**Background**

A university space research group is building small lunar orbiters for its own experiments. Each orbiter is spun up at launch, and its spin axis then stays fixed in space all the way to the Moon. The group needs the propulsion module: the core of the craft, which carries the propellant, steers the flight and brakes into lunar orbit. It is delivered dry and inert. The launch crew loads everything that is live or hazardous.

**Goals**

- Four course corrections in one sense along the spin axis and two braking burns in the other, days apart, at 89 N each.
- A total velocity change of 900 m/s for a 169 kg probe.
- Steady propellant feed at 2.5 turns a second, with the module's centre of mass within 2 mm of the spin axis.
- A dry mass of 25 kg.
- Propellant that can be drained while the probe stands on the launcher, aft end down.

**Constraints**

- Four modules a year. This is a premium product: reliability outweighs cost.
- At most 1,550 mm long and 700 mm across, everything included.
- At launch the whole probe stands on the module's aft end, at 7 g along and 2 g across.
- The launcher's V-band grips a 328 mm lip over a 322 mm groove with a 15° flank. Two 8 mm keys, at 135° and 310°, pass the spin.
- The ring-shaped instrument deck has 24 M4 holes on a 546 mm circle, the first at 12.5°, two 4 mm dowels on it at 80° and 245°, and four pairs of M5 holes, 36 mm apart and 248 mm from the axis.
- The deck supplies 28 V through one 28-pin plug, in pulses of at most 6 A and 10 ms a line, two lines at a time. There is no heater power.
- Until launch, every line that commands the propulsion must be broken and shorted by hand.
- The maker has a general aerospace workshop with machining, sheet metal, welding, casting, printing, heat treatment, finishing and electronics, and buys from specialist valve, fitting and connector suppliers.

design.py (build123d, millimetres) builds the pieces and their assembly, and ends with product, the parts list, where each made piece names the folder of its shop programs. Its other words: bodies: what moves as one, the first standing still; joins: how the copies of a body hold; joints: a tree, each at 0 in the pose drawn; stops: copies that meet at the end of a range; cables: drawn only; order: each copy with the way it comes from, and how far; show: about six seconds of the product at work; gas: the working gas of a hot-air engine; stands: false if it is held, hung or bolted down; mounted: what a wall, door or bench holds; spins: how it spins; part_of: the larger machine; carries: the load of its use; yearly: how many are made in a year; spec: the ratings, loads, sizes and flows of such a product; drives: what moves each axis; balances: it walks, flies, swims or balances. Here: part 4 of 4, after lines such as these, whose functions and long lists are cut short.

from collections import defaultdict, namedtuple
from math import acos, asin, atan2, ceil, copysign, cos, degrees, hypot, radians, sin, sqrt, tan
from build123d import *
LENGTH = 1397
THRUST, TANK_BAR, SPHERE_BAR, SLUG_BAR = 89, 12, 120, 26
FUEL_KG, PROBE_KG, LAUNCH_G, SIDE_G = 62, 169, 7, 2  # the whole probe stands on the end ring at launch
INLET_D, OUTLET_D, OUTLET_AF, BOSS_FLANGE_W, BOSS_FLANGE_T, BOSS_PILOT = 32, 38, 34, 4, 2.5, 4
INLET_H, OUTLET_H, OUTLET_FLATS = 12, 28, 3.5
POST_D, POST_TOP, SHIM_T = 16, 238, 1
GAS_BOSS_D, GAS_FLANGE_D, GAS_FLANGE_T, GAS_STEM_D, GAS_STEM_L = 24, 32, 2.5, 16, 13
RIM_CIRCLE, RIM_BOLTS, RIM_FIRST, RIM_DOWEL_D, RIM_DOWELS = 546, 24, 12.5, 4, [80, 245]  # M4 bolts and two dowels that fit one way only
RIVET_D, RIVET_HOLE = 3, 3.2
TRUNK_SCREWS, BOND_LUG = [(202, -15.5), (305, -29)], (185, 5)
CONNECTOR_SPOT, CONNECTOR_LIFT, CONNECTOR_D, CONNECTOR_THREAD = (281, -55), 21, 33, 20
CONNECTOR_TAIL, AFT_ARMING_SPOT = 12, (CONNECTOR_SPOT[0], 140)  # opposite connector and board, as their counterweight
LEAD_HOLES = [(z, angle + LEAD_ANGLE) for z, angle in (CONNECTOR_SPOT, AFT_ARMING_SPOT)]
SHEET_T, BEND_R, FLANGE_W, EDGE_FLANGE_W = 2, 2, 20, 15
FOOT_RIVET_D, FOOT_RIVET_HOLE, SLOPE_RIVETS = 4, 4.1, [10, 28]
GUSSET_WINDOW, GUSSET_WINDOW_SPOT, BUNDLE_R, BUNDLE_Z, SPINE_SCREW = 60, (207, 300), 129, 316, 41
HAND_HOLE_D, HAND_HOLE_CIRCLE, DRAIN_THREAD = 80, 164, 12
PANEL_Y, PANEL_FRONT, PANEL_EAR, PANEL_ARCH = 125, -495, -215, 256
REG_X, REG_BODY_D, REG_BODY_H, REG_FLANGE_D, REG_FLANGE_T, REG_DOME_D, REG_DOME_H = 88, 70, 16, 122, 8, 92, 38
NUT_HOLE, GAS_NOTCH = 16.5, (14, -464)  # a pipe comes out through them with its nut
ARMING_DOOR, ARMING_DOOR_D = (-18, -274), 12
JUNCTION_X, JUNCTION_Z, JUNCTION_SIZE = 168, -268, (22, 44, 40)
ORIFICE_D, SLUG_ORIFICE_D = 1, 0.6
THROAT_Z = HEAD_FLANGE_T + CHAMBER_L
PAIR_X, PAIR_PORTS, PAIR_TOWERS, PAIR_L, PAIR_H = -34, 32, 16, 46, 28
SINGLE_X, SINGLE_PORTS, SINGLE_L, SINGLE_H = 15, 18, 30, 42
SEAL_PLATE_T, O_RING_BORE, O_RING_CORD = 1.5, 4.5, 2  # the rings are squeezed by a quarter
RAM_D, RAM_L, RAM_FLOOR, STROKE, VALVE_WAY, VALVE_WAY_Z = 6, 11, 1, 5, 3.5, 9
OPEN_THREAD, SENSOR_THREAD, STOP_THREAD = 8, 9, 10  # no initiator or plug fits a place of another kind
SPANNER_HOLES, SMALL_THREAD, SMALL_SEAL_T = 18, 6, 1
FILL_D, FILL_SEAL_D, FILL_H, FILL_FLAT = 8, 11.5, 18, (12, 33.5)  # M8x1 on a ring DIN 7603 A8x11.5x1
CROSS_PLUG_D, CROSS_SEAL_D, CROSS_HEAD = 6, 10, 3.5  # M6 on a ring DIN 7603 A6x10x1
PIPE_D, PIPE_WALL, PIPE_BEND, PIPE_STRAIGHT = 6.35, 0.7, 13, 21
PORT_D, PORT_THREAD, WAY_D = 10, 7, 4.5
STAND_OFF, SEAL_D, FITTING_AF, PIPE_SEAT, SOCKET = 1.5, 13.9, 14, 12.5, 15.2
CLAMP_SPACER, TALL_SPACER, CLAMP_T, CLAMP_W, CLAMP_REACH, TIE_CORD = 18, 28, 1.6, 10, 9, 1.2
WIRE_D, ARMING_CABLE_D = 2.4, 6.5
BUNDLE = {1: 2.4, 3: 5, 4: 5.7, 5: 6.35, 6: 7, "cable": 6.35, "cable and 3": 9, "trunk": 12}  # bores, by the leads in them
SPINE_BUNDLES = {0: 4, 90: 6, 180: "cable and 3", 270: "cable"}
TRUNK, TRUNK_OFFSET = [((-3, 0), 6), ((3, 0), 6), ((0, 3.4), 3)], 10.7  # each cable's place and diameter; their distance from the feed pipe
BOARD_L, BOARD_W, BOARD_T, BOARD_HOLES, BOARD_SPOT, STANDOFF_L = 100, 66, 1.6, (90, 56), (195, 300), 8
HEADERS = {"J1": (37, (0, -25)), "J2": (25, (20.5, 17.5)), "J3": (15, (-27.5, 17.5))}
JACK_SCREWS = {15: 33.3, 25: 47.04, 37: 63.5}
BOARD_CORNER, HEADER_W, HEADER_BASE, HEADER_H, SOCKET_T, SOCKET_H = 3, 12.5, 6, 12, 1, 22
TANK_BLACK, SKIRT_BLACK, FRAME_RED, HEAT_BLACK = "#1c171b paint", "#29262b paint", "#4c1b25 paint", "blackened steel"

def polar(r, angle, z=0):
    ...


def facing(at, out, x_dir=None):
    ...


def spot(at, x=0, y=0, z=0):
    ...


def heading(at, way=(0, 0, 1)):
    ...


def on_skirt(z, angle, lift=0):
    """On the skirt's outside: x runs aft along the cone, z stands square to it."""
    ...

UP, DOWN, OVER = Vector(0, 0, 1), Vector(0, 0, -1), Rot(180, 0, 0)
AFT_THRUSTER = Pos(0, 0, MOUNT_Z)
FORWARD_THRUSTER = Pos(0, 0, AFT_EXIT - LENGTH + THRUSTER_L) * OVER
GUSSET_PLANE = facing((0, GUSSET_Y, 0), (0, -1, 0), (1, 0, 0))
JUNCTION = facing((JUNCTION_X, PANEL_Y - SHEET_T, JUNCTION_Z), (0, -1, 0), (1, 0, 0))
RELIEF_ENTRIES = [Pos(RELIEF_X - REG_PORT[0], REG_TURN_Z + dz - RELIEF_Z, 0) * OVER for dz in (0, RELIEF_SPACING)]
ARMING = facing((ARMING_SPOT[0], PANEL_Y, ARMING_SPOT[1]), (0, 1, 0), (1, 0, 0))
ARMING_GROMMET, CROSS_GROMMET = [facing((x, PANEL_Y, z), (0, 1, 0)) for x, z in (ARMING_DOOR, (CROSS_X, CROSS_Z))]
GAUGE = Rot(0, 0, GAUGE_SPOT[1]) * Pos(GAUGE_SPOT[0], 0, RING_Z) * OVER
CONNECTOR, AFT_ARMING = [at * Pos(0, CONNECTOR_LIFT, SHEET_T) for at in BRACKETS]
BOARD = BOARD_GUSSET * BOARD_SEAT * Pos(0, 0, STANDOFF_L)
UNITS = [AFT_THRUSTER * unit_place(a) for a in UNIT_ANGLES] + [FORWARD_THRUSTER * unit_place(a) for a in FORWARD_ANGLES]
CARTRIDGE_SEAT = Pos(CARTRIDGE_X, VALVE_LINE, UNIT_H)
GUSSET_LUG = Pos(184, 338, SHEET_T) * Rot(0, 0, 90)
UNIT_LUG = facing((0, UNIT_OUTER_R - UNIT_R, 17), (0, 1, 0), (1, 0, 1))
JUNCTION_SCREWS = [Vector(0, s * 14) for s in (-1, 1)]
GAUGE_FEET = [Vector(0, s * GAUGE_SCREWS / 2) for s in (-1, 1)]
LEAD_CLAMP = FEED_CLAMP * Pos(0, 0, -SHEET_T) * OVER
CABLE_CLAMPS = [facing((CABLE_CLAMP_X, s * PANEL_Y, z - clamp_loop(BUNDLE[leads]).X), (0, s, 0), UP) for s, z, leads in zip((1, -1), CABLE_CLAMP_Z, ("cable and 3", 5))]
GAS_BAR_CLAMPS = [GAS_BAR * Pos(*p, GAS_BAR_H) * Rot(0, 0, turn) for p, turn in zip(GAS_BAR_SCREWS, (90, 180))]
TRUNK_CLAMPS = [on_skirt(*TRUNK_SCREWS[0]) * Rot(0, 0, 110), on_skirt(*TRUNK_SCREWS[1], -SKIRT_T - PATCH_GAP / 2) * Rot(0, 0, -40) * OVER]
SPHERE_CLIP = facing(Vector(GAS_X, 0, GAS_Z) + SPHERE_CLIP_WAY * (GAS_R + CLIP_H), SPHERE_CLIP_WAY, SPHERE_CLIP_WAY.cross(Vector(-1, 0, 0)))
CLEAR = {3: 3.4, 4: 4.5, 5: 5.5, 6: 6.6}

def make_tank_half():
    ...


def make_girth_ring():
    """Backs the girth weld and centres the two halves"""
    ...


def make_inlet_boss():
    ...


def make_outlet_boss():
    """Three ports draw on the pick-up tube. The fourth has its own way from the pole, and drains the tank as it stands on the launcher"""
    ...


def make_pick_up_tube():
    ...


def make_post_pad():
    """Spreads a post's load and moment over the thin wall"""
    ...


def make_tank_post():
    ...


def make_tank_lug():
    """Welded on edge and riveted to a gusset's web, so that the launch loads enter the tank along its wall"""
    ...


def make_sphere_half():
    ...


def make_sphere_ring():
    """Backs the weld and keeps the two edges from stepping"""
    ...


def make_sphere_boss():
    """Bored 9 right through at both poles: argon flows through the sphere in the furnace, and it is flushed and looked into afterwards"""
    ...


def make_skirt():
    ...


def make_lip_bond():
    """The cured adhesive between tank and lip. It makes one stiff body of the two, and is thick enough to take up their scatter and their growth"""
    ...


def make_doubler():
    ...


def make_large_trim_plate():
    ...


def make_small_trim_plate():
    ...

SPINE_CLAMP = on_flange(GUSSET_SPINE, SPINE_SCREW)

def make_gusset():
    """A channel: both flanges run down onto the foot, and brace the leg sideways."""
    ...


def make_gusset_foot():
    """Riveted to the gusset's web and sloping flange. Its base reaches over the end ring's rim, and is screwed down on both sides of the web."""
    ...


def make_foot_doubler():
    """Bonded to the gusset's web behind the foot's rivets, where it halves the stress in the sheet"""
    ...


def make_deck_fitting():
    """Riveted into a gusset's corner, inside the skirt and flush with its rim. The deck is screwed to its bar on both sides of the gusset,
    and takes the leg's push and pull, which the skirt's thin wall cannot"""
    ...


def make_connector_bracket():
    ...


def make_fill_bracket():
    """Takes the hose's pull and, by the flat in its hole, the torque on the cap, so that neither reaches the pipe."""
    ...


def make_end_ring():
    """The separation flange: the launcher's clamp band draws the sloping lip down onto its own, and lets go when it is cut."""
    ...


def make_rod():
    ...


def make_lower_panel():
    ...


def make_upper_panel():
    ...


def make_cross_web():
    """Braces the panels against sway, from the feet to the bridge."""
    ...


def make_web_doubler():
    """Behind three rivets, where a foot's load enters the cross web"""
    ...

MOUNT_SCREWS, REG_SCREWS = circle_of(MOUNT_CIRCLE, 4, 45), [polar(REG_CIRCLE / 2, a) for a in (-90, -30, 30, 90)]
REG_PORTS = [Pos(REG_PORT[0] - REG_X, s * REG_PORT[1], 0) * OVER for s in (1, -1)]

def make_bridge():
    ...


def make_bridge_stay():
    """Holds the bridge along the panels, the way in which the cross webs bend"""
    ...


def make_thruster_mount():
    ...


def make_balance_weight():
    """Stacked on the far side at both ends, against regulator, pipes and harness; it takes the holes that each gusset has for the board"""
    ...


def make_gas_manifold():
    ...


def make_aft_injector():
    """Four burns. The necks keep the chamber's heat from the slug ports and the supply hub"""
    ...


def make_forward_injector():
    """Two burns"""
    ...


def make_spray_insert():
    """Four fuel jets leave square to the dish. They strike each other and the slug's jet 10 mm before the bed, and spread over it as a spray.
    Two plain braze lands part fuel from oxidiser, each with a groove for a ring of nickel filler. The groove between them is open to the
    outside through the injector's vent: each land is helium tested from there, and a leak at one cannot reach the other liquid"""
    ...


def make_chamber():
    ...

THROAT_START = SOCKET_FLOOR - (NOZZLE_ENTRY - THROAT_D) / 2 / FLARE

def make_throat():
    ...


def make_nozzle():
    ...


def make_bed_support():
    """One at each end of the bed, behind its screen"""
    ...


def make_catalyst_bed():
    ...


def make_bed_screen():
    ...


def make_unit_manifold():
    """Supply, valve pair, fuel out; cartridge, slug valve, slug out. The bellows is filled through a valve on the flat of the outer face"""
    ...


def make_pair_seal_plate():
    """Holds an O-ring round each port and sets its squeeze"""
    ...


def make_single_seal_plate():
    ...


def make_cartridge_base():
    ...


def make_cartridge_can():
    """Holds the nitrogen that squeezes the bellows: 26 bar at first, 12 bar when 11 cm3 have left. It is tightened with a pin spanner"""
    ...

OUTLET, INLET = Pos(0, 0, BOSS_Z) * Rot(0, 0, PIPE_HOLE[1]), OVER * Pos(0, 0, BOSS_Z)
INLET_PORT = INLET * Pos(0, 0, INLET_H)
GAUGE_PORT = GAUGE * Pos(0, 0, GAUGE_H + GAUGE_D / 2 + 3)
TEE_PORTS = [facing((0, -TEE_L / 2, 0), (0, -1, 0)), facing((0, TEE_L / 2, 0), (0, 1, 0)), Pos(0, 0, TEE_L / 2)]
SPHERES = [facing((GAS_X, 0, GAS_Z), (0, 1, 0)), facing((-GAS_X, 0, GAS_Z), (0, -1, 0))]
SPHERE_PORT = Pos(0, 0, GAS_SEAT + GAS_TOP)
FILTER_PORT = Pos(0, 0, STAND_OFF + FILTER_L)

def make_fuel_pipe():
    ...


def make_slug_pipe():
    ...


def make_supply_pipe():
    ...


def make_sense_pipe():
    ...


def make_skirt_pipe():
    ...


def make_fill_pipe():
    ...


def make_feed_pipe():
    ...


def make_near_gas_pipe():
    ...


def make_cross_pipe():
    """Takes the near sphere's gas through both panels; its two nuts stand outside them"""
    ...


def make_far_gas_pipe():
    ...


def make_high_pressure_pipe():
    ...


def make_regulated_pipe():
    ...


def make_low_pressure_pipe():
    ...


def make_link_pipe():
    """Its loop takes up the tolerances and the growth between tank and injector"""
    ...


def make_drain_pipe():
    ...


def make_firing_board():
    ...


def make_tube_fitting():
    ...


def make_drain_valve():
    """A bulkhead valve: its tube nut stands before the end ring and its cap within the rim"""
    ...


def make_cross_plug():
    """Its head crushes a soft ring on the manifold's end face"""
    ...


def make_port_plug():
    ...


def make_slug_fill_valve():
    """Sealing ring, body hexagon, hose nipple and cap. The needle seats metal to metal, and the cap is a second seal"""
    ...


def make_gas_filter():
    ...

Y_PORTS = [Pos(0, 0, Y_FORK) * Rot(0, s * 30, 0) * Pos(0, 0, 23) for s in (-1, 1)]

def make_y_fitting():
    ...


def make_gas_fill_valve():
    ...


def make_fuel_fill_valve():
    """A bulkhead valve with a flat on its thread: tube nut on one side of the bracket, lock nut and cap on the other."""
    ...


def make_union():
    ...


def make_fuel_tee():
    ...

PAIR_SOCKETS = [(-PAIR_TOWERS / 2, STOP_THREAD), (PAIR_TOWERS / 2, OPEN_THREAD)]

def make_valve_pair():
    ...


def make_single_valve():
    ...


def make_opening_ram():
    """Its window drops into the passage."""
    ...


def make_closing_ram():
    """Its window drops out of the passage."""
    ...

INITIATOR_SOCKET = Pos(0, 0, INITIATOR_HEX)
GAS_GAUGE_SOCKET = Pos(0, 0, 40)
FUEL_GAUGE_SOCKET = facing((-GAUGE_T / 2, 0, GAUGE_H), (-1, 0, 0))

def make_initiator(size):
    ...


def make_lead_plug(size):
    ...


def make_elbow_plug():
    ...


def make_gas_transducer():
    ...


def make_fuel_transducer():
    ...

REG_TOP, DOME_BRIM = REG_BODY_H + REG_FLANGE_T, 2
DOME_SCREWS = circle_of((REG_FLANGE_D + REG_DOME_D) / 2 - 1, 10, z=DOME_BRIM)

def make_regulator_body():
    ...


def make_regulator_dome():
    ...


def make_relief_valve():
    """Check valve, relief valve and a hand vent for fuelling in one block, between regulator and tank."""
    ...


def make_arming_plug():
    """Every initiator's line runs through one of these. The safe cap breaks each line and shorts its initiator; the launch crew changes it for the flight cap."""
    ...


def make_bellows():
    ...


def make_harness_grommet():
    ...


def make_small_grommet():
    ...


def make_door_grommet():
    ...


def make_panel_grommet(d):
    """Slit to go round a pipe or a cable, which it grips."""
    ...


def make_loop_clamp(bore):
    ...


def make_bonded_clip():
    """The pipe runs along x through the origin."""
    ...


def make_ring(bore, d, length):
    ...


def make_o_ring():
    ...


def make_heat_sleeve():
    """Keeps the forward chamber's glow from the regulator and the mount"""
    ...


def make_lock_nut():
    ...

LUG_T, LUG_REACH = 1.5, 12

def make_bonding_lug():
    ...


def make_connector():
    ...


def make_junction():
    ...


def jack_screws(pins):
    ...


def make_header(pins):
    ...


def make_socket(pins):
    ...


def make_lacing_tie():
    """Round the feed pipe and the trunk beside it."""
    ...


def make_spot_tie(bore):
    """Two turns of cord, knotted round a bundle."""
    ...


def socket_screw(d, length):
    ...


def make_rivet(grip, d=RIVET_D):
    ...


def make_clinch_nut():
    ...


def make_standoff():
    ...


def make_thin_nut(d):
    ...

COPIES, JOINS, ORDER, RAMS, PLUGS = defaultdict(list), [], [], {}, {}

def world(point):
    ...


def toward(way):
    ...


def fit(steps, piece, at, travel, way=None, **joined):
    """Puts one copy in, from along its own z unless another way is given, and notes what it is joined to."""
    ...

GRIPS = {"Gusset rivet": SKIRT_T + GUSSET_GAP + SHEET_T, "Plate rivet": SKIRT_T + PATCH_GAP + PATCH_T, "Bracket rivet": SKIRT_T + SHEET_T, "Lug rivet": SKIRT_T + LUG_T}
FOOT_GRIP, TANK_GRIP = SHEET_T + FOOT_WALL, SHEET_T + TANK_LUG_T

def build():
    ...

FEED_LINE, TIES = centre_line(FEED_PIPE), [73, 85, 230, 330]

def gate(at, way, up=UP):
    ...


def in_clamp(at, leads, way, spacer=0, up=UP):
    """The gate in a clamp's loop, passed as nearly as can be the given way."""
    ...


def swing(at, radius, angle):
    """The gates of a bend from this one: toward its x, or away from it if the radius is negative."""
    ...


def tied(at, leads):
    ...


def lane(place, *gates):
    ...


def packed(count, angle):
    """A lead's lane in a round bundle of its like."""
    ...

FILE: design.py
def beside_cable(angle):
    """The lanes of an arming cable, and of three leads that lie on it toward this angle."""
    centre = polar(-1.3, angle)
    return centre, [centre + polar((ARMING_CABLE_D + WIRE_D) / 2, angle + 32 * k) for k in (-1, 0, 1)]


def socket(name, x=0):
    return BOARD * Pos(*HEADERS[name][1], BOARD_T + SOCKET_H) * Pos(x, 0, 0)


def cable(d, *gates, finish="#4a382f plastic"):
    return {"d": d, "finish": finish, "through": [["craft", world(at.position), toward(heading(at))] for at in gates]}


def lead(name, *gates):
    return cable(WIRE_D, *gates, PLUGS[name] * OVER)


def aft_leads():
    """From the aft arming plug through the skirt, and both ways round the thrust line by a clamp on each gusset."""
    ring = lambda angle, way: gate(polar(BUNDLE_R, angle, BUNDLE_Z), polar(way, angle + 90))
    clamp = lambda angle, way: in_clamp(Rot(0, 0, angle) * GUSSET_PLANE * SPINE_CLAMP, SPINE_BUNDLES[angle], polar(way, angle + 90))
    bearing = lambda name: degrees(atan2(PLUGS[name].position.Y, PLUGS[name].position.X))
    tail, door = AFT_ARMING * Pos(0, 0, -CONNECTOR_TAIL), on_skirt(*LEAD_HOLES[1])
    across = heading(tail).cross(door.position - tail.position)
    start = [gate(tail.position, -heading(tail)), *swing(gate(spot(tail, z=-25.5), -heading(tail), across), -22.5, 106)[:-1],
             gate(spot(door, z=2), -heading(door)), tied(gate(spot(door, z=-55), -heading(door)), "trunk")]
    stem = lambda angle: lane(polar(packed(12, 0).X, angle), *start)
    six, three, four, cables = [tied(ring(106, -1), 6), clamp(90, -1)], tied(ring(30, -1), 3), [clamp(0, -1), tied(ring(-15, -1), 4)], []
    of_six, of_four = [polar(WIRE_D, a) for a in (24, 96, 168, -48, -120)] + [Vector()], [packed(4, a) for a in (45, -45, 135, 225)]
    for k, job in enumerate(("slug", "start", "stop")):
        cables.append(lead(f"{job} 1", *stem(15 + 30 * k), *lane(of_six[k], *six, ring(bearing(f"{job} 1") + 14, -1))))
        cables.append(lead(f"{job} 4", *stem(-15 - 30 * k), *lane(of_six[3 + k], *six, ring(60, -1)), *lane(packed(3, 30 - 120 * k), three), *lane(of_four[k], *four)))
    mixed = [tied(ring(150, 1), "cable and 3"), clamp(180, 1), tied(ring(204, 1), "cable and 3")]
    centre, lanes = beside_cable(180)
    for k, (job, place) in enumerate(zip(("stop", "start", "slug"), lanes)):
        cables.append(lead(f"{job} 2", *stem(105 + 30 * k)))
        cables.append(lead(f"{job} 3", *stem(195 + 30 * k), *lane(place, *mixed, ring(bearing(f"{job} 3") - 14, 1))))
    board, last = socket("J2"), clamp(270, 1)
    turn = swing(gate(board.position, heading(board), (last.position - board.position).cross(heading(board))), -30, 180)
    cables.append(cable(ARMING_CABLE_D, *start, *lane(centre, *mixed, ring(236, 1)), last, *(at * OVER for at in reversed(turn))))
    gauge = PLUGS["fuel pressure"]
    inward = gate(spot(gauge, z=16) + DOWN * 18, UP, heading(gauge))
    return cables + [lead("fuel pressure", socket("J2", 13), *(at * OVER for at in lane(of_four[3], ring(-40, -1), *reversed(four))), inward)]


def along_feed(distance):
    at = FEED_LINE.position_at(distance / FEED_LINE.length)
    return gate(at, FEED_LINE.tangent_at(distance / FEED_LINE.length), at)


def trunk(feed):
    """From the board through the skirt, with a clamp on each side of it, and laced to the feed pipe over the tank to the junction."""
    for distance in TIES:
        ORDER.append({"put": [fit([], "Lacing tie", along_feed(distance), 0, tie=feed)], "in_place": "tied"})
    over = lambda r, angle, z, out, on, aft: gate(polar(r, angle, z), polar(out, angle) + polar(on, angle + 90) + UP * aft, polar(1, angle))
    board, clamps = socket("J3"), [in_clamp(at, "trunk", DOWN, spacer, polar(1, s[1])) for at, spacer, s in zip(TRUNK_CLAMPS, (0, CLAMP_SPACER), TRUNK_SCREWS)]
    gates = [gate(board.position, heading(board), (0, -1, 0)), tied(over(208, -48, 332, 0.5, 1, 0), "trunk"), clamps[1], over(244, -18.5, 275, 0.8, 0.1, -1),
             over(254, -19.5, 240, -0.15, -0.08, -1), clamps[0], tied(over(240, -12.5, 163, 0.35, 0.85, -1), "trunk"),
             *(along_feed(s) * Pos(-TRUNK_OFFSET, 0, 0) for s in range(42, 370, 27)), gate(spot(JUNCTION, 4, JUNCTION_SIZE[1] / 2, 27), DOWN, (1, 0, 0))]
    return [cable(d, *lane(place, *gates)) for place, d in TRUNK]


def lower_leads():
    """From the junction round the lower panel's edge. The arming cable goes in through the panel, and turns back onto the plug's contacts."""
    clamp = in_clamp(CABLE_CLAMPS[0], "cable and 3", (-1, 0, 0), CLAMP_SPACER)
    _, y, z = clamp.position
    edge, reach = JUNCTION_X + JUNCTION_SIZE[0] / 2, 23
    *start, corner = swing(gate((edge, y - 2 * reach, z), (1, 0, 0)), reach, 180)
    start += [tied(corner, "cable and 3"), clamp, tied(gate((60, y, z), (-1, 0, 0)), "cable and 3")]
    centre, lanes = beside_cable(-90)
    door, tail = ARMING_GROMMET.position, spot(ARMING, z=-CONNECTOR_TAIL)
    inside = Vector(door.X, tail.Y, door.Z)
    turn = [*swing(gate(door + Vector(reach, reach + 1, 0), (-1, 0, 0)), reach, 90),
            *swing(gate(inside, (0, -1, 0), (tail - inside).cross(Vector(0, 1, 0))), (tail - inside).length / 2, 180)]
    last = in_clamp(LEAD_CLAMP, 3, DOWN, up=(-1, 0, 0))
    return [cable(ARMING_CABLE_D, *lane(centre, *start), *turn)] + [
        lead(f"{job} 5", *lane(place, *start), *lane(packed(3, angle), last * Pos(0, 0, -4), last * Pos(0, 0, 4))) for job, place, angle in zip(("start", "slug", "stop"), lanes, (150, 270, 30))]


def upper_leads():
    """From the junction across the near sphere and round the upper panel's edge, to gas valve, gas transducer and upper unit."""
    clamp = in_clamp(CABLE_CLAMPS[1], 5, (-1, 0, 0), TALL_SPACER)
    _, y, z = clamp.position
    start = [gate((JUNCTION_X, PANEL_Y - SHEET_T - JUNCTION_SIZE[2], z), (0, -1, 0)), gate(SPHERE_CLIP.position, heading(SPHERE_CLIP, (1, 0, 0))),
             tied(gate((JUNCTION_X + 2, y + 22, z), (0, -1, 0)), 5), gate((JUNCTION_X - 20, y, z), (-1, 0, 0)), clamp, tied(gate((104, y, z), (-1, 0, 0)), 5)]
    stem = lambda k: lane(packed(5, 72 * k), *start)
    gauge, sensor = PLUGS["gas pressure"], in_clamp(GAS_BAR_CLAMPS[0], 1, (-1, 0, 0))
    across = in_clamp(GAS_BAR_CLAMPS[1], 3, DOWN, up=(-1, 0, 0))
    unit = [across * Pos(0, 0, -5), tied(across * Pos(0, 0, 50), 3)]
    return [lead("gas", *stem(0), gate(spot(PLUGS["gas"], z=22) + Vector(4, 20, 0), (-0.3, -1, 0))),
            lead("gas pressure", *stem(1), gate((44, y, z + 5), (-1, 0, 0)), sensor * Pos(0, 0, -4), sensor * Pos(0, 0, 4), gate(spot(gauge, z=2) + UP * 24, (-1, 0, 0)), gate(spot(gauge, z=14) + UP * 12, DOWN, (1, 0, 0))),
            *(lead(f"{job} 6", *stem(k), *lane(packed(3, angle), *unit)) for job, k, angle in zip(("slug", "stop", "start"), (2, 3, 4), (100, 220, 340)))]


def short_cables():
    """Connector to board, and the bonding braid from the near gusset to the valve unit beside it."""
    tail, door, board = CONNECTOR * Pos(0, 0, -CONNECTOR_TAIL) * OVER, on_skirt(*LEAD_HOLES[0]), socket("J1") * OVER
    start, end = [at * facing((LUG_REACH, 0, 2.5), (1, 0, 0)) for at in (GUSSET_PLANE * GUSSET_LUG, UNITS[3] * UNIT_LUG)]
    return [cable(8, tail, gate(door.position, heading(door, (0.4, 0.75, -1))), board),
            cable(6, start, gate(polar(179, -8, 388), end.position - start.position), end * OVER, finish="#26262a plastic")]


def thread(male, d, pitch, start, end):
    return {"male": male, "d": d, "pitch": pitch, "from": list(start), "to": list(end)}


def inner_thread(at, d=PORT_D, pitch=1, depth=PORT_THREAD + 1.5):
    return thread(False, d, pitch, at.position, spot(at, z=-depth))


def coupling(at, size):
    return thread(True, size, 0.75, at.position, spot(at, z=8))


def made(folder, material, finish, **more):
    return {"folder": folder, "material": material, "finish": finish, **more}


def bought(name, material, finish, grams, *threads):
    return {"bought": name, "material": material, "finish": finish, "grams": grams, **({"threads": list(threads)} if threads else {})}


def copies(piece, part):
    return [at * part for at in COPIES[piece]]


CABLES = build()

if __name__ == "__main__":
    assembly = Compound(children=[
        *copies("Tank half", make_tank_half()),  # Tank half
        *copies("Girth ring", make_girth_ring()),  # Girth ring
        *copies("Inlet boss", make_inlet_boss()),  # Inlet boss
        *copies("Outlet boss", make_outlet_boss()),  # Outlet boss
        *copies("Pick-up tube", make_pick_up_tube()),  # Pick-up tube
        *copies("Post pad", make_post_pad()),  # Post pad
        *copies("Tank post", make_tank_post()),  # Tank post
        *copies("Tank lug", make_tank_lug()),  # Tank lug
        *copies("Sphere half", make_sphere_half()),  # Sphere half
        *copies("Sphere ring", make_sphere_ring()),  # Sphere ring
        *copies("Sphere boss", make_sphere_boss()),  # Sphere boss
        *copies("Skirt", make_skirt()),  # Skirt
        *copies("Doubler", make_doubler()),  # Doubler
        *copies("Large trim plate", make_large_trim_plate()),  # Large trim plate
        *copies("Small trim plate", make_small_trim_plate()),  # Small trim plate
        *copies("Gusset", make_gusset()),  # Gusset
        *copies("Gusset foot", make_gusset_foot()),  # Gusset foot
        *copies("Foot doubler", make_foot_doubler()),  # Foot doubler
        *copies("Deck fitting", make_deck_fitting()),  # Deck fitting
        *copies("Connector bracket", make_connector_bracket()),  # Connector bracket
        *copies("Fill bracket", make_fill_bracket()),  # Fill bracket
        *copies("End ring", make_end_ring()),  # End ring
        *copies("Rod", make_rod()),  # Rod
        *copies("Lower panel", make_lower_panel()),  # Lower panel
        *copies("Upper panel", make_upper_panel()),  # Upper panel
        *copies("Cross web", make_cross_web()),  # Cross web
        *copies("Web doubler", make_web_doubler()),  # Web doubler
        *copies("Bridge", make_bridge()),  # Bridge
        *copies("Bridge stay", make_bridge_stay()),  # Bridge stay
        *copies("Thruster mount", make_thruster_mount()),  # Thruster mount
        *copies("Balance weight", make_balance_weight()),  # Balance weight
        *copies("Gas manifold", make_gas_manifold()),  # Gas manifold
        *copies("Aft injector", make_aft_injector()),  # Aft injector
        *copies("Forward injector", make_forward_injector()),  # Forward injector
        *copies("Spray insert", make_spray_insert()),  # Spray insert
        *copies("Chamber", make_chamber()),  # Chamber
        *copies("Throat", make_throat()),  # Throat
        *copies("Nozzle", make_nozzle()),  # Nozzle
        *copies("Bed support", make_bed_support()),  # Bed support
        *copies("Bed screen", make_bed_screen()),  # Bed screen
        *copies("Catalyst bed", make_catalyst_bed()),  # Catalyst bed
        *copies("Unit manifold", make_unit_manifold()),  # Unit manifold
        *copies("Pair seal plate", make_pair_seal_plate()),  # Pair seal plate
        *copies("Single seal plate", make_single_seal_plate()),  # Single seal plate
        *copies("Cartridge base", make_cartridge_base()),  # Cartridge base
        *copies("Cartridge can", make_cartridge_can()),  # Cartridge can
        *copies("Bellows", make_bellows()),  # Bellows
        *copies("Fuel pipe", make_fuel_pipe()),  # Fuel pipe
        *copies("Slug pipe", make_slug_pipe()),  # Slug pipe
        *copies("Supply pipe", make_supply_pipe()),  # Supply pipe
        *copies("Link pipe", make_link_pipe()),  # Link pipe
        *copies("Sense pipe", make_sense_pipe()),  # Sense pipe
        *copies("Drain pipe", make_drain_pipe()),  # Drain pipe
        *copies("Skirt pipe", make_skirt_pipe()),  # Skirt pipe
        *copies("Fill pipe", make_fill_pipe()),  # Fill pipe
        *copies("Feed pipe", make_feed_pipe()),  # Feed pipe
        *copies("Near gas pipe", make_near_gas_pipe()),  # Near gas pipe
        *copies("Cross pipe", make_cross_pipe()),  # Cross pipe
        *copies("Far gas pipe", make_far_gas_pipe()),  # Far gas pipe
        *copies("High pressure pipe", make_high_pressure_pipe()),  # High pressure pipe
        *copies("Regulated pipe", make_regulated_pipe()),  # Regulated pipe
        *copies("Low pressure pipe", make_low_pressure_pipe()),  # Low pressure pipe
        *copies("Firing board", make_firing_board()),  # Firing board
        *copies("Valve pair", make_valve_pair()),  # Valve pair
        *copies("Single valve", make_single_valve()),  # Single valve
        *copies("Initiator", make_initiator(OPEN_THREAD)),  # Initiator
        *copies("Stop initiator", make_initiator(STOP_THREAD)),  # Stop initiator
        *copies("Lead plug", make_lead_plug(OPEN_THREAD)),  # Lead plug
        *copies("Elbow plug", make_elbow_plug()),  # Elbow plug
        *copies("Stop plug", make_lead_plug(STOP_THREAD)),  # Stop plug
        *copies("Sensor plug", make_lead_plug(SENSOR_THREAD)),  # Sensor plug
        *copies("Regulator body", make_regulator_body()),  # Regulator body
        *copies("Regulator dome", make_regulator_dome()),  # Regulator dome
        *copies("Relief valve", make_relief_valve()),  # Relief valve
        *copies("Arming plug", make_arming_plug()),  # Arming plug
        *copies("Gas filter", make_gas_filter()),  # Gas filter
        *copies("Gas transducer", make_gas_transducer()),  # Gas transducer
        *copies("Fuel transducer", make_fuel_transducer()),  # Fuel transducer
        *copies("Y fitting", make_y_fitting()),  # Y fitting
        *copies("Gas fill valve", make_gas_fill_valve()),  # Gas fill valve
        *copies("Fuel fill valve", make_fuel_fill_valve()),  # Fuel fill valve
        *copies("Drain valve", make_drain_valve()),  # Drain valve
        *copies("Fuel tee", make_fuel_tee()),  # Fuel tee
        *copies("Tube fitting", make_tube_fitting()),  # Tube fitting
        *copies("Union", make_union()),  # Union
        *copies("Port plug", make_port_plug()),  # Port plug
        *copies("Slug fill valve", make_slug_fill_valve()),  # Slug fill valve
        *copies("Cross plug", make_cross_plug()),  # Cross plug
        *copies("Lip bond", make_lip_bond()),  # Lip bond
        *copies("Harness grommet", make_harness_grommet()),  # Harness grommet
        *copies("Small grommet", make_small_grommet()),  # Small grommet
        *copies("Door grommet", make_door_grommet()),  # Door grommet
        *copies("Pipe grommet", make_panel_grommet(NUT_HOLE)),  # Pipe grommet
        *copies("Cable grommet", make_panel_grommet(ARMING_DOOR_D)),  # Cable grommet
        *copies("Pipe clamp", make_loop_clamp(PIPE_D)),  # Pipe clamp
        *copies("Bonded clip", make_bonded_clip()),  # Bonded clip
        *copies("Cable clamp 2.4", make_loop_clamp(BUNDLE[1])),  # Cable clamp 2.4
        *copies("Cable clamp 5", make_loop_clamp(BUNDLE[3])),  # Cable clamp 5
        *copies("Cable clamp 5.7", make_loop_clamp(BUNDLE[4])),  # Cable clamp 5.7
        *copies("Cable clamp 6.35", make_loop_clamp(BUNDLE[5])),  # Cable clamp 6.35
        *copies("Cable clamp 7", make_loop_clamp(BUNDLE[6])),  # Cable clamp 7
        *copies("Cable clamp 9", make_loop_clamp(BUNDLE["cable and 3"])),  # Cable clamp 9
        *copies("Cable clamp 12", make_loop_clamp(BUNDLE["trunk"])),  # Cable clamp 12
        *copies("Clamp spacer", make_ring(CLEAR[4], 8, CLAMP_SPACER)),  # Clamp spacer
        *copies("Tall spacer", make_ring(CLEAR[4], 8, TALL_SPACER)),  # Tall spacer
        *copies("Post shim", make_ring(CLEAR[6], POST_D, SHIM_T)),  # Post shim
        *copies("Crush ring", make_ring(PORT_D + 0.2, SEAL_D, STAND_OFF)),  # Crush ring
        *copies("Fuel O-ring", make_o_ring()),  # Fuel O-ring
        *copies("Slug and gas O-ring", make_o_ring()),  # Slug and gas O-ring
        *copies("Heat sleeve", make_heat_sleeve()),  # Heat sleeve
        *copies("Check fitting", make_tube_fitting()),  # Check fitting
        *copies("Lock nut", make_lock_nut()),  # Lock nut
        *copies("Bonding lug", make_bonding_lug()),  # Bonding lug
        *copies("Lacing tie", make_lacing_tie()),  # Lacing tie
        *copies("Spot tie 5", make_spot_tie(BUNDLE[3])),  # Spot tie 5
        *copies("Spot tie 5.7", make_spot_tie(BUNDLE[4])),  # Spot tie 5.7
        *copies("Spot tie 6.35", make_spot_tie(BUNDLE[5])),  # Spot tie 6.35
        *copies("Spot tie 7", make_spot_tie(BUNDLE[6])),  # Spot tie 7
        *copies("Spot tie 9", make_spot_tie(BUNDLE["cable and 3"])),  # Spot tie 9
        *copies("Spot tie 12", make_spot_tie(BUNDLE["trunk"])),  # Spot tie 12
        *copies("Connector", make_connector()),  # Connector
        *copies("Junction", make_junction()),  # Junction
        *copies("Clinch nut", make_clinch_nut()),  # Clinch nut
        *copies("Standoff", make_standoff()),  # Standoff
        *copies("Thin nut", make_thin_nut(GAS_STEM_D)),  # Thin nut
        *copies("Connector nut", make_thin_nut(CONNECTOR_THREAD)),  # Connector nut
        *copies("Drain nut", make_thin_nut(DRAIN_THREAD)),  # Drain nut
        *copies("Fill valve nut", make_thin_nut(DRAIN_THREAD)),  # Fill valve nut
        *copies("Start ram", make_opening_ram()),  # Start ram
        *copies("Stop ram", make_closing_ram()),  # Stop ram
        *copies("Single ram", make_opening_ram()),  # Single ram
        *copies("Header 15", make_header(15)),  # Header 15
        *copies("Header 25", make_header(25)),  # Header 25
        *copies("Header 37", make_header(37)),  # Header 37
        *copies("Socket 15", make_socket(15)),  # Socket 15
        *copies("Socket 25", make_socket(25)),  # Socket 25
        *copies("Socket 37", make_socket(37)),  # Socket 37
        *copies("Gusset rivet", make_rivet(GRIPS["Gusset rivet"])),  # Gusset rivet
        *copies("Plate rivet", make_rivet(GRIPS["Plate rivet"])),  # Plate rivet
        *copies("Bracket rivet", make_rivet(GRIPS["Bracket rivet"])),  # Bracket rivet
        *copies("Lug rivet", make_rivet(GRIPS["Lug rivet"])),  # Lug rivet
        *copies("Foot rivet", make_rivet(FOOT_GRIP, FOOT_RIVET_D)),  # Foot rivet
        *copies("Long foot rivet", make_rivet(FOOT_GRIP + SHEET_T, FOOT_RIVET_D)),  # Long foot rivet
        *copies("Tank rivet", make_rivet(TANK_GRIP, FOOT_RIVET_D)),  # Tank rivet
        *copies("Screw M3x6", socket_screw(3, 6)),  # Screw M3x6
        *copies("Screw M3x10", socket_screw(3, 10)),  # Screw M3x10
        *copies("Screw M4x8", socket_screw(4, 8)),  # Screw M4x8
        *copies("Screw M4x10", socket_screw(4, 10)),  # Screw M4x10
        *copies("Screw M4x12", socket_screw(4, 12)),  # Screw M4x12
        *copies("Screw M4x20", socket_screw(4, 20)),  # Screw M4x20
        *copies("Screw M4x25", socket_screw(4, 25)),  # Screw M4x25
        *copies("Screw M4x30", socket_screw(4, 30)),  # Screw M4x30
        *copies("Screw M4x35", socket_screw(4, 35)),  # Screw M4x35
        *copies("Screw M5x12", socket_screw(5, 12)),  # Screw M5x12
        *copies("Screw M6x12", socket_screw(6, 12)),  # Screw M6x12
        *copies("Screw M6x10", socket_screw(6, 10)),  # Screw M6x10
    ])

CHROMOLY = "alloy steel 42CrMo4"
TITANIUM, SHEET, BAR, STAINLESS, HOT = "titanium grade 2", "aluminium 5052-H32", "aluminium 6061-T6", "stainless steel 304", "stainless steel 316"
STEM = thread(True, PORT_D, 1, (0, 0, 0), (0, 0, -PORT_THREAD))
BULKHEAD = thread(True, CONNECTOR_THREAD, 1.5, (0, 0, 0), (0, 0, -CONNECTOR_TAIL))
PAIR_NAME, SINGLE_NAME = "one-shot shear valve pair with cartridge actuators, 28 V, 3 mm bore", "one-shot shear valve with cartridge actuator, 28 V, 3 mm bore"
REGULATOR_NAME = "nitrogen pressure regulator 120 to 12 bar"
O_RING = f"ORING {O_RING_BORE}x{O_RING_CORD}"
# Screws without a lock nut and the thin nuts are set with locking compound; fittings and tube nuts are lock-wired
SCREWS = [name for name in COPIES if name.startswith("Screw")]
# Spinning all the time: the tank is pressurised, then come four course corrections and two braking burns.
FLIGHT = [["gas"]] + [fired for n in range(1, len(UNITS) + 1) for fired in ([f"start {n}", f"slug {n}"], [f"stop {n}"])]

product = {
    "name": "Lunar orbiter propulsion module",
    "yearly": 4,
    "pieces": {
        "Tank half": made("tank_half", TITANIUM, TANK_BLACK, inside="titanium"),
        "Girth ring": made("girth_ring", TITANIUM, "titanium"),
        "Inlet boss": made("inlet_boss", TITANIUM, "titanium"),
        "Outlet boss": made("outlet_boss", TITANIUM, "titanium"),
        "Pick-up tube": made("pick_up_tube", TITANIUM, "titanium"),
        "Post pad": made("post_pad", TITANIUM, TANK_BLACK),
        "Tank post": made("tank_post", TITANIUM, TANK_BLACK),
        "Tank lug": made("tank_lug", TITANIUM, TANK_BLACK),
        "Sphere half": made("sphere_half", CHROMOLY, TANK_BLACK, inside="steel"),
        "Sphere ring": made("sphere_ring", CHROMOLY, "steel"),
        "Sphere boss": made("sphere_boss", CHROMOLY, TANK_BLACK),
        "Skirt": made("skirt", SHEET, SKIRT_BLACK),
        "Doubler": made("doubler", SHEET, SKIRT_BLACK),
        "Large trim plate": made("large_trim_plate", SHEET, SKIRT_BLACK),
        "Small trim plate": made("small_trim_plate", SHEET, SKIRT_BLACK),
        "Gusset": made("gusset", SHEET, "#3d3644 paint"),
        "Gusset foot": made("gusset_foot", BAR, "#7f7a6c paint"),
        "Foot doubler": made("foot_doubler", SHEET, "#3d3644 paint"),
        "Deck fitting": made("deck_fitting", BAR, SKIRT_BLACK),
        "Connector bracket": made("connector_bracket", SHEET, "#555052 paint"),
        "Fill bracket": made("fill_bracket", SHEET, SKIRT_BLACK),
        "End ring": made("end_ring", BAR, "#7f7a6c paint"),
        "Rod": made("rod", BAR, "#6b6862 paint"),
        "Lower panel": made("lower_panel", SHEET, FRAME_RED),
        "Upper panel": made("upper_panel", SHEET, FRAME_RED),
        "Cross web": made("cross_web", SHEET, FRAME_RED),
        "Web doubler": made("web_doubler", SHEET, FRAME_RED),
        "Bridge": made("bridge", SHEET, SKIRT_BLACK),
        "Bridge stay": made("bridge_stay", SHEET, SKIRT_BLACK),
        "Thruster mount": made("thruster_mount", BAR, "gold anodised aluminium"),
        "Balance weight": made("balance_weight", STAINLESS, "stainless steel"),
        "Gas manifold": made("gas_manifold", BAR, "dark grey anodised aluminium"),
        "Unit manifold": made("unit_manifold", BAR, "dark grey anodised aluminium", threads=[inner_thread(CARTRIDGE_SEAT)]),
        "Aft injector": made("aft_injector", HOT, "stainless steel"),
        "Forward injector": made("forward_injector", HOT, "stainless steel"),
        "Spray insert": made("spray_insert", HOT, "stainless steel"),
        "Chamber": made("chamber", HOT, HEAT_BLACK),
        "Throat": made("throat", HOT, HEAT_BLACK),
        "Nozzle": made("nozzle", HOT, "stainless steel"),
        "Bed support": made("bed_support", HOT, "stainless steel"),
        "Cartridge base": made("cartridge_base", STAINLESS, "stainless steel", threads=[STEM]),
        "Cartridge can": made("cartridge_can", STAINLESS, SKIRT_BLACK),
        "Pair seal plate": made("pair_seal_plate", SHEET, "aluminium"),
        "Single seal plate": made("single_seal_plate", SHEET, "aluminium"),
        **{name: made(name.lower().replace(" ", "_"), STAINLESS, "stainless steel") for name in COPIES if name.endswith(" pipe")},
        "Firing board": made("firing_board", "FR4", "green plastic"),
        "Catalyst bed": bought("catalyst pellet charge on alumina, 40 x 64", "ceramic", "dark grey plastic", 105),
        "Bed screen": bought("heat-resistant wire mesh disc 40", "stainless steel 316", "stainless steel", 2),
        "Bellows": bought("edge-welded bellows capsule 22.5 x 52, 40 stroke", "stainless steel 304", "stainless steel", 12),
        "Valve pair": bought(PAIR_NAME, BAR, "#8a7a55 paint", 42, *(inner_thread(Pos(x, 0, PAIR_H), size, 1, 7) for x, size in PAIR_SOCKETS)),
        "Start ram": bought(PAIR_NAME, STAINLESS, "stainless steel", 2),
        "Stop ram": bought(PAIR_NAME, STAINLESS, "stainless steel", 2),
        "Single valve": bought(SINGLE_NAME, BAR, "#a3452f paint", 30, inner_thread(Pos(0, 0, SINGLE_H), OPEN_THREAD, 1, 7)),
        "Single ram": bought(SINGLE_NAME, STAINLESS, "stainless steel", 2),
        **{name: bought(f"valve initiator M{size}x1, 1 ohm bridge, inert test version", STAINLESS, "brass", grams, thread(True, size, 1, (0, 0, 0), (0, 0, -6)), coupling(INITIATOR_SOCKET, size))
           for name, size, grams in (("Initiator", OPEN_THREAD, 9), ("Stop initiator", STOP_THREAD, 12))},

        **{name: bought(f"keyed circular plug M{size}x0.75, 7.5 A", BAR, "aluminium", 4, thread(False, size, 0.75, (0, 0, 1), (0, 0, 8)))
           for name, size in (("Lead plug", OPEN_THREAD), ("Stop plug", STOP_THREAD), ("Sensor plug", SENSOR_THREAD))},
        "Elbow plug": bought(f"keyed right-angle circular plug M{OPEN_THREAD}x0.75, 7.5 A", BAR, "aluminium", 4, thread(False, OPEN_THREAD, 0.75, (0, 0, 1), (0, 0, 8))),
        "Regulator body": bought(REGULATOR_NAME, BAR, "#77736a paint", 480, *map(inner_thread, REG_PORTS), *(inner_thread(Pos(p) * OVER, 4, 0.7, 10) for p in REG_SCREWS),
                                 *(inner_thread(Pos(p.X, p.Y, REG_TOP), 4, 0.7, REG_FLANGE_T) for p in DOME_SCREWS)),
        "Regulator dome": bought(REGULATOR_NAME, "brass C260", "brass", 150),
        "Relief valve": bought("check, relief and hand vent valve unit 15 bar, M10x1", BAR, "#4f4a48 paint", 330, *map(inner_thread, RELIEF_ENTRIES)),
        "Arming plug": bought("safe and arm connector M23, 28 pins, 8 A, with safe cap and flight cap", BAR, "#8b8478 paint", 55, BULKHEAD),
        "Gas filter": bought("in-line gas filter 10 micron, M10x1, 200 bar", STAINLESS, "#6f6874 paint", 50, STEM, inner_thread(FILTER_PORT)),
        "Gas transducer": bought("pressure transducer 160 bar, 5 V, M10x1", STAINLESS, "stainless steel", 70, STEM, coupling(GAS_GAUGE_SOCKET, SENSOR_THREAD)),
        "Fuel transducer": bought("pressure transducer 25 bar, 5 V, foot mounted", BAR, "#6c655f paint", 120, inner_thread(GAUGE.inverse() * GAUGE_PORT), coupling(FUEL_GAUGE_SOCKET, SENSOR_THREAD),
                                  *(inner_thread(Pos(p) * OVER, 4, 0.7, 10) for p in GAUGE_FEET)),
        "Y fitting": bought("Y adaptor M10x1, 200 bar", STAINLESS, "#77726a paint", 45, STEM, *map(inner_thread, Y_PORTS)),
        "Gas fill valve": bought("capped fill and vent valve M10x1, 200 bar", STAINLESS, "#2c3040 paint", 22, STEM),
        "Fuel fill valve": bought("capped bulkhead fill valve for 1/4 inch tube, M12x1 with a flat", STAINLESS, "brass", 42, thread(True, DRAIN_THREAD, 1, (0, 0, 0), (0, 0, -11))),
        "Drain valve": bought("capped bulkhead drain valve for 1/4 inch tube, M12x1", STAINLESS, "stainless steel", 42, thread(True, DRAIN_THREAD, 1, (0, 0, 0), (0, 0, -11))),
        "Fuel tee": bought("female tee M10x1", BAR, "#2f5fa8 paint", 14, *map(inner_thread, TEE_PORTS)),
        "Tube fitting": bought("flareless tube fitting 1/4 inch x M10x1 with captive aluminium sealing ring", STAINLESS, "stainless steel", 28, STEM),
        "Union": bought("flareless straight union 1/4 inch, 300 bar", STAINLESS, "stainless steel", 36),
        "Check fitting": bought("flareless check valve fitting with 100-mesh screen, 1/4 inch x M10x1 with captive aluminium sealing ring", STAINLESS, "stainless steel", 30, STEM),
        "Crush ring": bought("soft aluminium sealing washer DIN 7603 A10x14x1.5", "aluminium 1050-H14", "aluminium", 0.3),
        "Fuel O-ring": {"bought": O_RING, "material": "rubber EPDM", "finish": "black rubber"},
        "Slug and gas O-ring": bought(f"perfluoroelastomer O-ring {O_RING_BORE}x{O_RING_CORD}, for nitrogen tetroxide", "rubber FFKM", "white rubber", 0.1),  # white, so that no fuel ring is taken for it
        "Heat sleeve": bought("foil-clad silica sleeve 42 x 48 with band clamp", STAINLESS, "stainless steel", 22),
        "Post shim": bought("laminated peel shim washer M6, 16 x 1", STAINLESS, "stainless steel", 1.3),
        "Port plug": bought("hexagon plug M10x1 with captive aluminium sealing ring", STAINLESS, "stainless steel", 9, STEM),
        "Cross plug": bought("flanged socket plug M6 with captive aluminium sealing ring", STAINLESS, "stainless steel", 3, thread(True, CROSS_PLUG_D, 1, (0, 0, 0), (0, 0, 0.5 - SMALL_THREAD))),
        "Slug fill valve": bought("capped needle fill valve M8x1 with hose nipple and captive aluminium sealing ring, 40 bar, for nitrogen tetroxide", STAINLESS, "stainless steel", 12,
                                  thread(True, FILL_D, 1, (0, 0, 0), (0, 0, -SMALL_THREAD))),
        "Lip bond": bought("elastic two-part polyurethane structural adhesive, shear modulus 5 MPa or more", "rubber PU", "black rubber", 27),
        "Harness grommet": bought("grommet for a 48 mm hole", "rubber", "#4b433e rubber", 3),
        "Small grommet": bought("grommet for a 30 mm hole", "rubber", "#4b3a30 rubber", 2),
        "Door grommet": bought("slit grommet for a 20 mm hole, 12 bore", "rubber", "#4b3a30 rubber", 1.5),
        "Pipe grommet": bought("slit grommet for a 16.5 mm hole, 1/4 inch bore", "rubber", "black rubber", 1.5),
        "Cable grommet": bought("slit grommet for a 12 mm hole, 1/4 inch bore", "rubber", "black rubber", 1),
        "Pipe clamp": bought("cushioned loop clip for 1/4 inch tube", STAINLESS, "#55535e paint", 4),
        "Bonded clip": bought("bonded cushioned clip for 1/4 inch tube", BAR, "#4a382f paint", 1.5),
        **{f"Cable clamp {bore:g}": bought(f"cushioned loop clip {bore:g} mm", STAINLESS, "#55535e paint", round(2 + bore / 4)) for bore in BUNDLE.values()},
        "Clamp spacer": bought("spacer tube 8 x 4.5 x 18", BAR, "aluminium", 2),
        "Tall spacer": bought("spacer tube 8 x 4.5 x 28", BAR, "aluminium", 3),
        "Bonding lug": bought("bonding lug for a 3 mm rivet", "copper", "copper", 2),
        "Lacing tie": bought("lacing cord", "PA6", "#a89a80 plastic", 0.3),
        **{name: bought("lacing cord", "PA6", "#a89a80 plastic", 0.1) for name in COPIES if name.startswith("Spot tie")},
        "Connector": bought("circular bulkhead connector M23, 28 pins, 8 A, with dust cap", BAR, "#4a86c4 paint", 50, BULKHEAD),
        "Junction": bought("potted terminal junction block, 24 ways, 7.5 A", "PBT-GF30", "#6a6462 plastic", 60, *(inner_thread(Pos(p) * OVER, 4, 0.7, 10) for p in JUNCTION_SCREWS)),
        **{f"Header {n}": bought(f"D-subminiature board connector, {n} pins, 7.5 A, with threaded posts", "PBT-GF30", "black plastic", round(n / 3 + 2),
                                 *(inner_thread(Pos(p.X, 0, HEADER_H), 3, 0.5, 7) for p in jack_screws(n))) for n in JACK_SCREWS},
        **{f"Socket {n}": bought(f"D-subminiature cable connector, {n} pins, 7.5 A, potted", "PBT-GF30", "grey plastic", round(n / 3 + 3)) for n in JACK_SCREWS},
        **{name: {"bought": "ISO4762 " + name.split()[1], "finish": "stainless steel"} for name in SCREWS},
        **{name: {"bought": f"RIVET {RIVET_D}x{grip:g}", "finish": "aluminium"} for name, grip in GRIPS.items()},
        "Foot rivet": {"bought": f"RIVET {FOOT_RIVET_D}x{FOOT_GRIP}", "finish": "aluminium"},
        "Long foot rivet": {"bought": f"RIVET {FOOT_RIVET_D}x{FOOT_GRIP + SHEET_T}", "finish": "aluminium"},
        "Tank rivet": {"bought": f"RIVET {FOOT_RIVET_D}x{TANK_GRIP}", "finish": "aluminium"},
        "Lock nut": {"bought": "ISO10511 M4", "finish": "stainless steel"},
        "Clinch nut": {"bought": "CLINCH M4", "finish": "stainless steel"},
        "Standoff": {"bought": f"STANDOFF M3x{STANDOFF_L}", "finish": "stainless steel"},
        "Thin nut": {"bought": "ISO4035 M16x1", "finish": "stainless steel"},
        "Connector nut": {"bought": "ISO4035 M20x1.5", "material": BAR, "finish": "aluminium"},
        "Drain nut": {"bought": "ISO4035 M12x1", "finish": "stainless steel"},
        "Fill valve nut": {"bought": "ISO4035 M12x1", "finish": "brass"},
    },
    "bodies": {"craft": ["Tank half-1"], **{joint + " ram": [ram] for joint, (_, ram, _) in RAMS.items()}},
    "joins": JOINS,
    "joints": [{"name": joint, "type": "slide", "on": "craft", "moves": joint + " ram", "at": world(at.position), "axis": toward(-heading(at)), "range": [0, STROKE]}
               for joint, (_, _, at) in RAMS.items()],
    "stops": [{"joint": joint, "at": end, "between": [ram, case]} for joint, (case, ram, _) in RAMS.items() for end in (0, STROKE)],
    "drives": [{"joint": joint, "by": [case, ram], "rated": 2000, "peak": 4000, "speed": 1000} for joint, (case, ram, _) in RAMS.items()],
    "spins": {"axis": toward(UP), "at": world((0, 0, 0))},
    "balances": True,  # it flies, held steady by its spin
    "stands": False,
    "part_of": "lunar orbiter",
    "mounted": ["Skirt-1"],  # the rim is dowelled and bolted to the orbiter's deck or a handling ring, as are the four deck fittings; the launcher's band clamps the end ring
    "carries": [{"on": ["Tank half-1"], "newtons": round(FUEL_KG * 9.81 * LAUNCH_G, -2), "way": toward(UP)}],  # the fuel at launch, borne by the skirt's lip and the four lugs
    # Supply: batteries, sequencer and separation interlock are on the orbiter's deck and reach the module at the blue connector.
    #   Its 28 pins of 8 A: 19 command lines, 4 firing returns, 4 sensor lines and the chassis. They come to J1.
    # Firing rail, 28 V, fused on the deck; 4.8 A for 10 ms an initiator, two at most at a time. At 24 V with every resistance high each gets 3.9 A; 3.5 A fires it.
    #   Each of the 19 initiators has its own line, pins and resistor. The sequencer fires a start valve and its slug valve together; a stop line shuts the fuel off.
    #   J2: to the aft arming plug, and from it twisted pairs to start, stop and slug valves 1 to 4.
    #   J3: the two thick trunk cables to the junction; from it one cable of 16 cores to the forward arming plug's contacts and back;
    #   and from the junction twisted pairs to valves 5 and 6 and the gas valve.
    #   With the safe caps on, all 19 lines are broken and all 19 bridges shorted, whether the deck is plugged in or not.
    #   Two resistors on the board bleed the firing return to the chassis. Seats under standoffs, feet and valve units are left bare, and the pipes
    #   join metal to metal, so every initiator's case is bonded; the lug on the skirt takes the orbiter's earth strap.
    # Sensor rail, 5 V, 10 mA: the fuel transducer on J2, the gas transducer through the thin trunk cable on J3.
    "cables": CABLES,
    "order": ORDER,
    "show": [{"move": {"spin": 60 * k, **dict.fromkeys(fired, STROKE)}, "seconds": 0.5, "steady": True} for k, fired in enumerate(FLIGHT, 1)],
    "spec": {
        "size": [LENGTH, None, None],
        "grams": 25000,
        "mates": [["Skirt-1", f"PCD {RIM_CIRCLE}"], ["Deck fitting-1", "M5"]],
        "volts": 28,
        "hot": {f"{piece}-{k}": 980 for piece in ("Catalyst bed", "Chamber", "Throat") for k in (1, 2)},
        "loads": [{"in": "Tank half-1", "bar": TANK_BAR}, *({"in": f"Sphere half-{k}", "bar": SPHERE_BAR} for k in (1, 3)),
                  *({"on": f"Throat-{k}", "newtons": THRUST, "way": toward(-heading(at))} for k, at in enumerate((AFT_THRUSTER, FORWARD_THRUSTER), 1)),
                  *({"on": "End ring-1", "newtons": round(PROBE_KG * 9.81 * g, -2), "way": toward(way)} for g, way in ((LAUNCH_G, DOWN), (SIDE_G, (1, 0, 0))))],  # the launcher's push
        "flows": [
            {"of": "nitrogen", "bar": SPHERE_BAR, "in": world(spot(SPHERES[0] * SPHERE_PORT, z=-14)), "out": world(spot(INLET_PORT, z=-INLET_H)), "open": {"gas": STROKE}, "shut": {"gas": 0}, "bore": 3},  # 12 bar past the regulator
            {"of": "oxidiser", "bar": SLUG_BAR, "in": world(spot(UNITS[0] * CARTRIDGE_SEAT)), "out": world(spot(AFT_THRUSTER, z=THROAT_Z + THROAT_START)),
             "open": {"slug 1": STROKE}, "shut": {"slug 1": 0}, "bore": SLUG_ORIFICE_D},
            *({"of": "hydrazine", "bar": TANK_BAR, "in": world(spot(OUTLET, z=BOSS_PILOT)), "out": world(spot(at, z=THROAT_Z + THROAT_START)),
               "open": {f"start {n}": STROKE}, "shut": {f"start {n}": STROKE, f"stop {n}": STROKE}, "bore": ORIFICE_D} for n, at in ((1, AFT_THRUSTER), (5, FORWARD_THRUSTER))),
        ],
    },
}
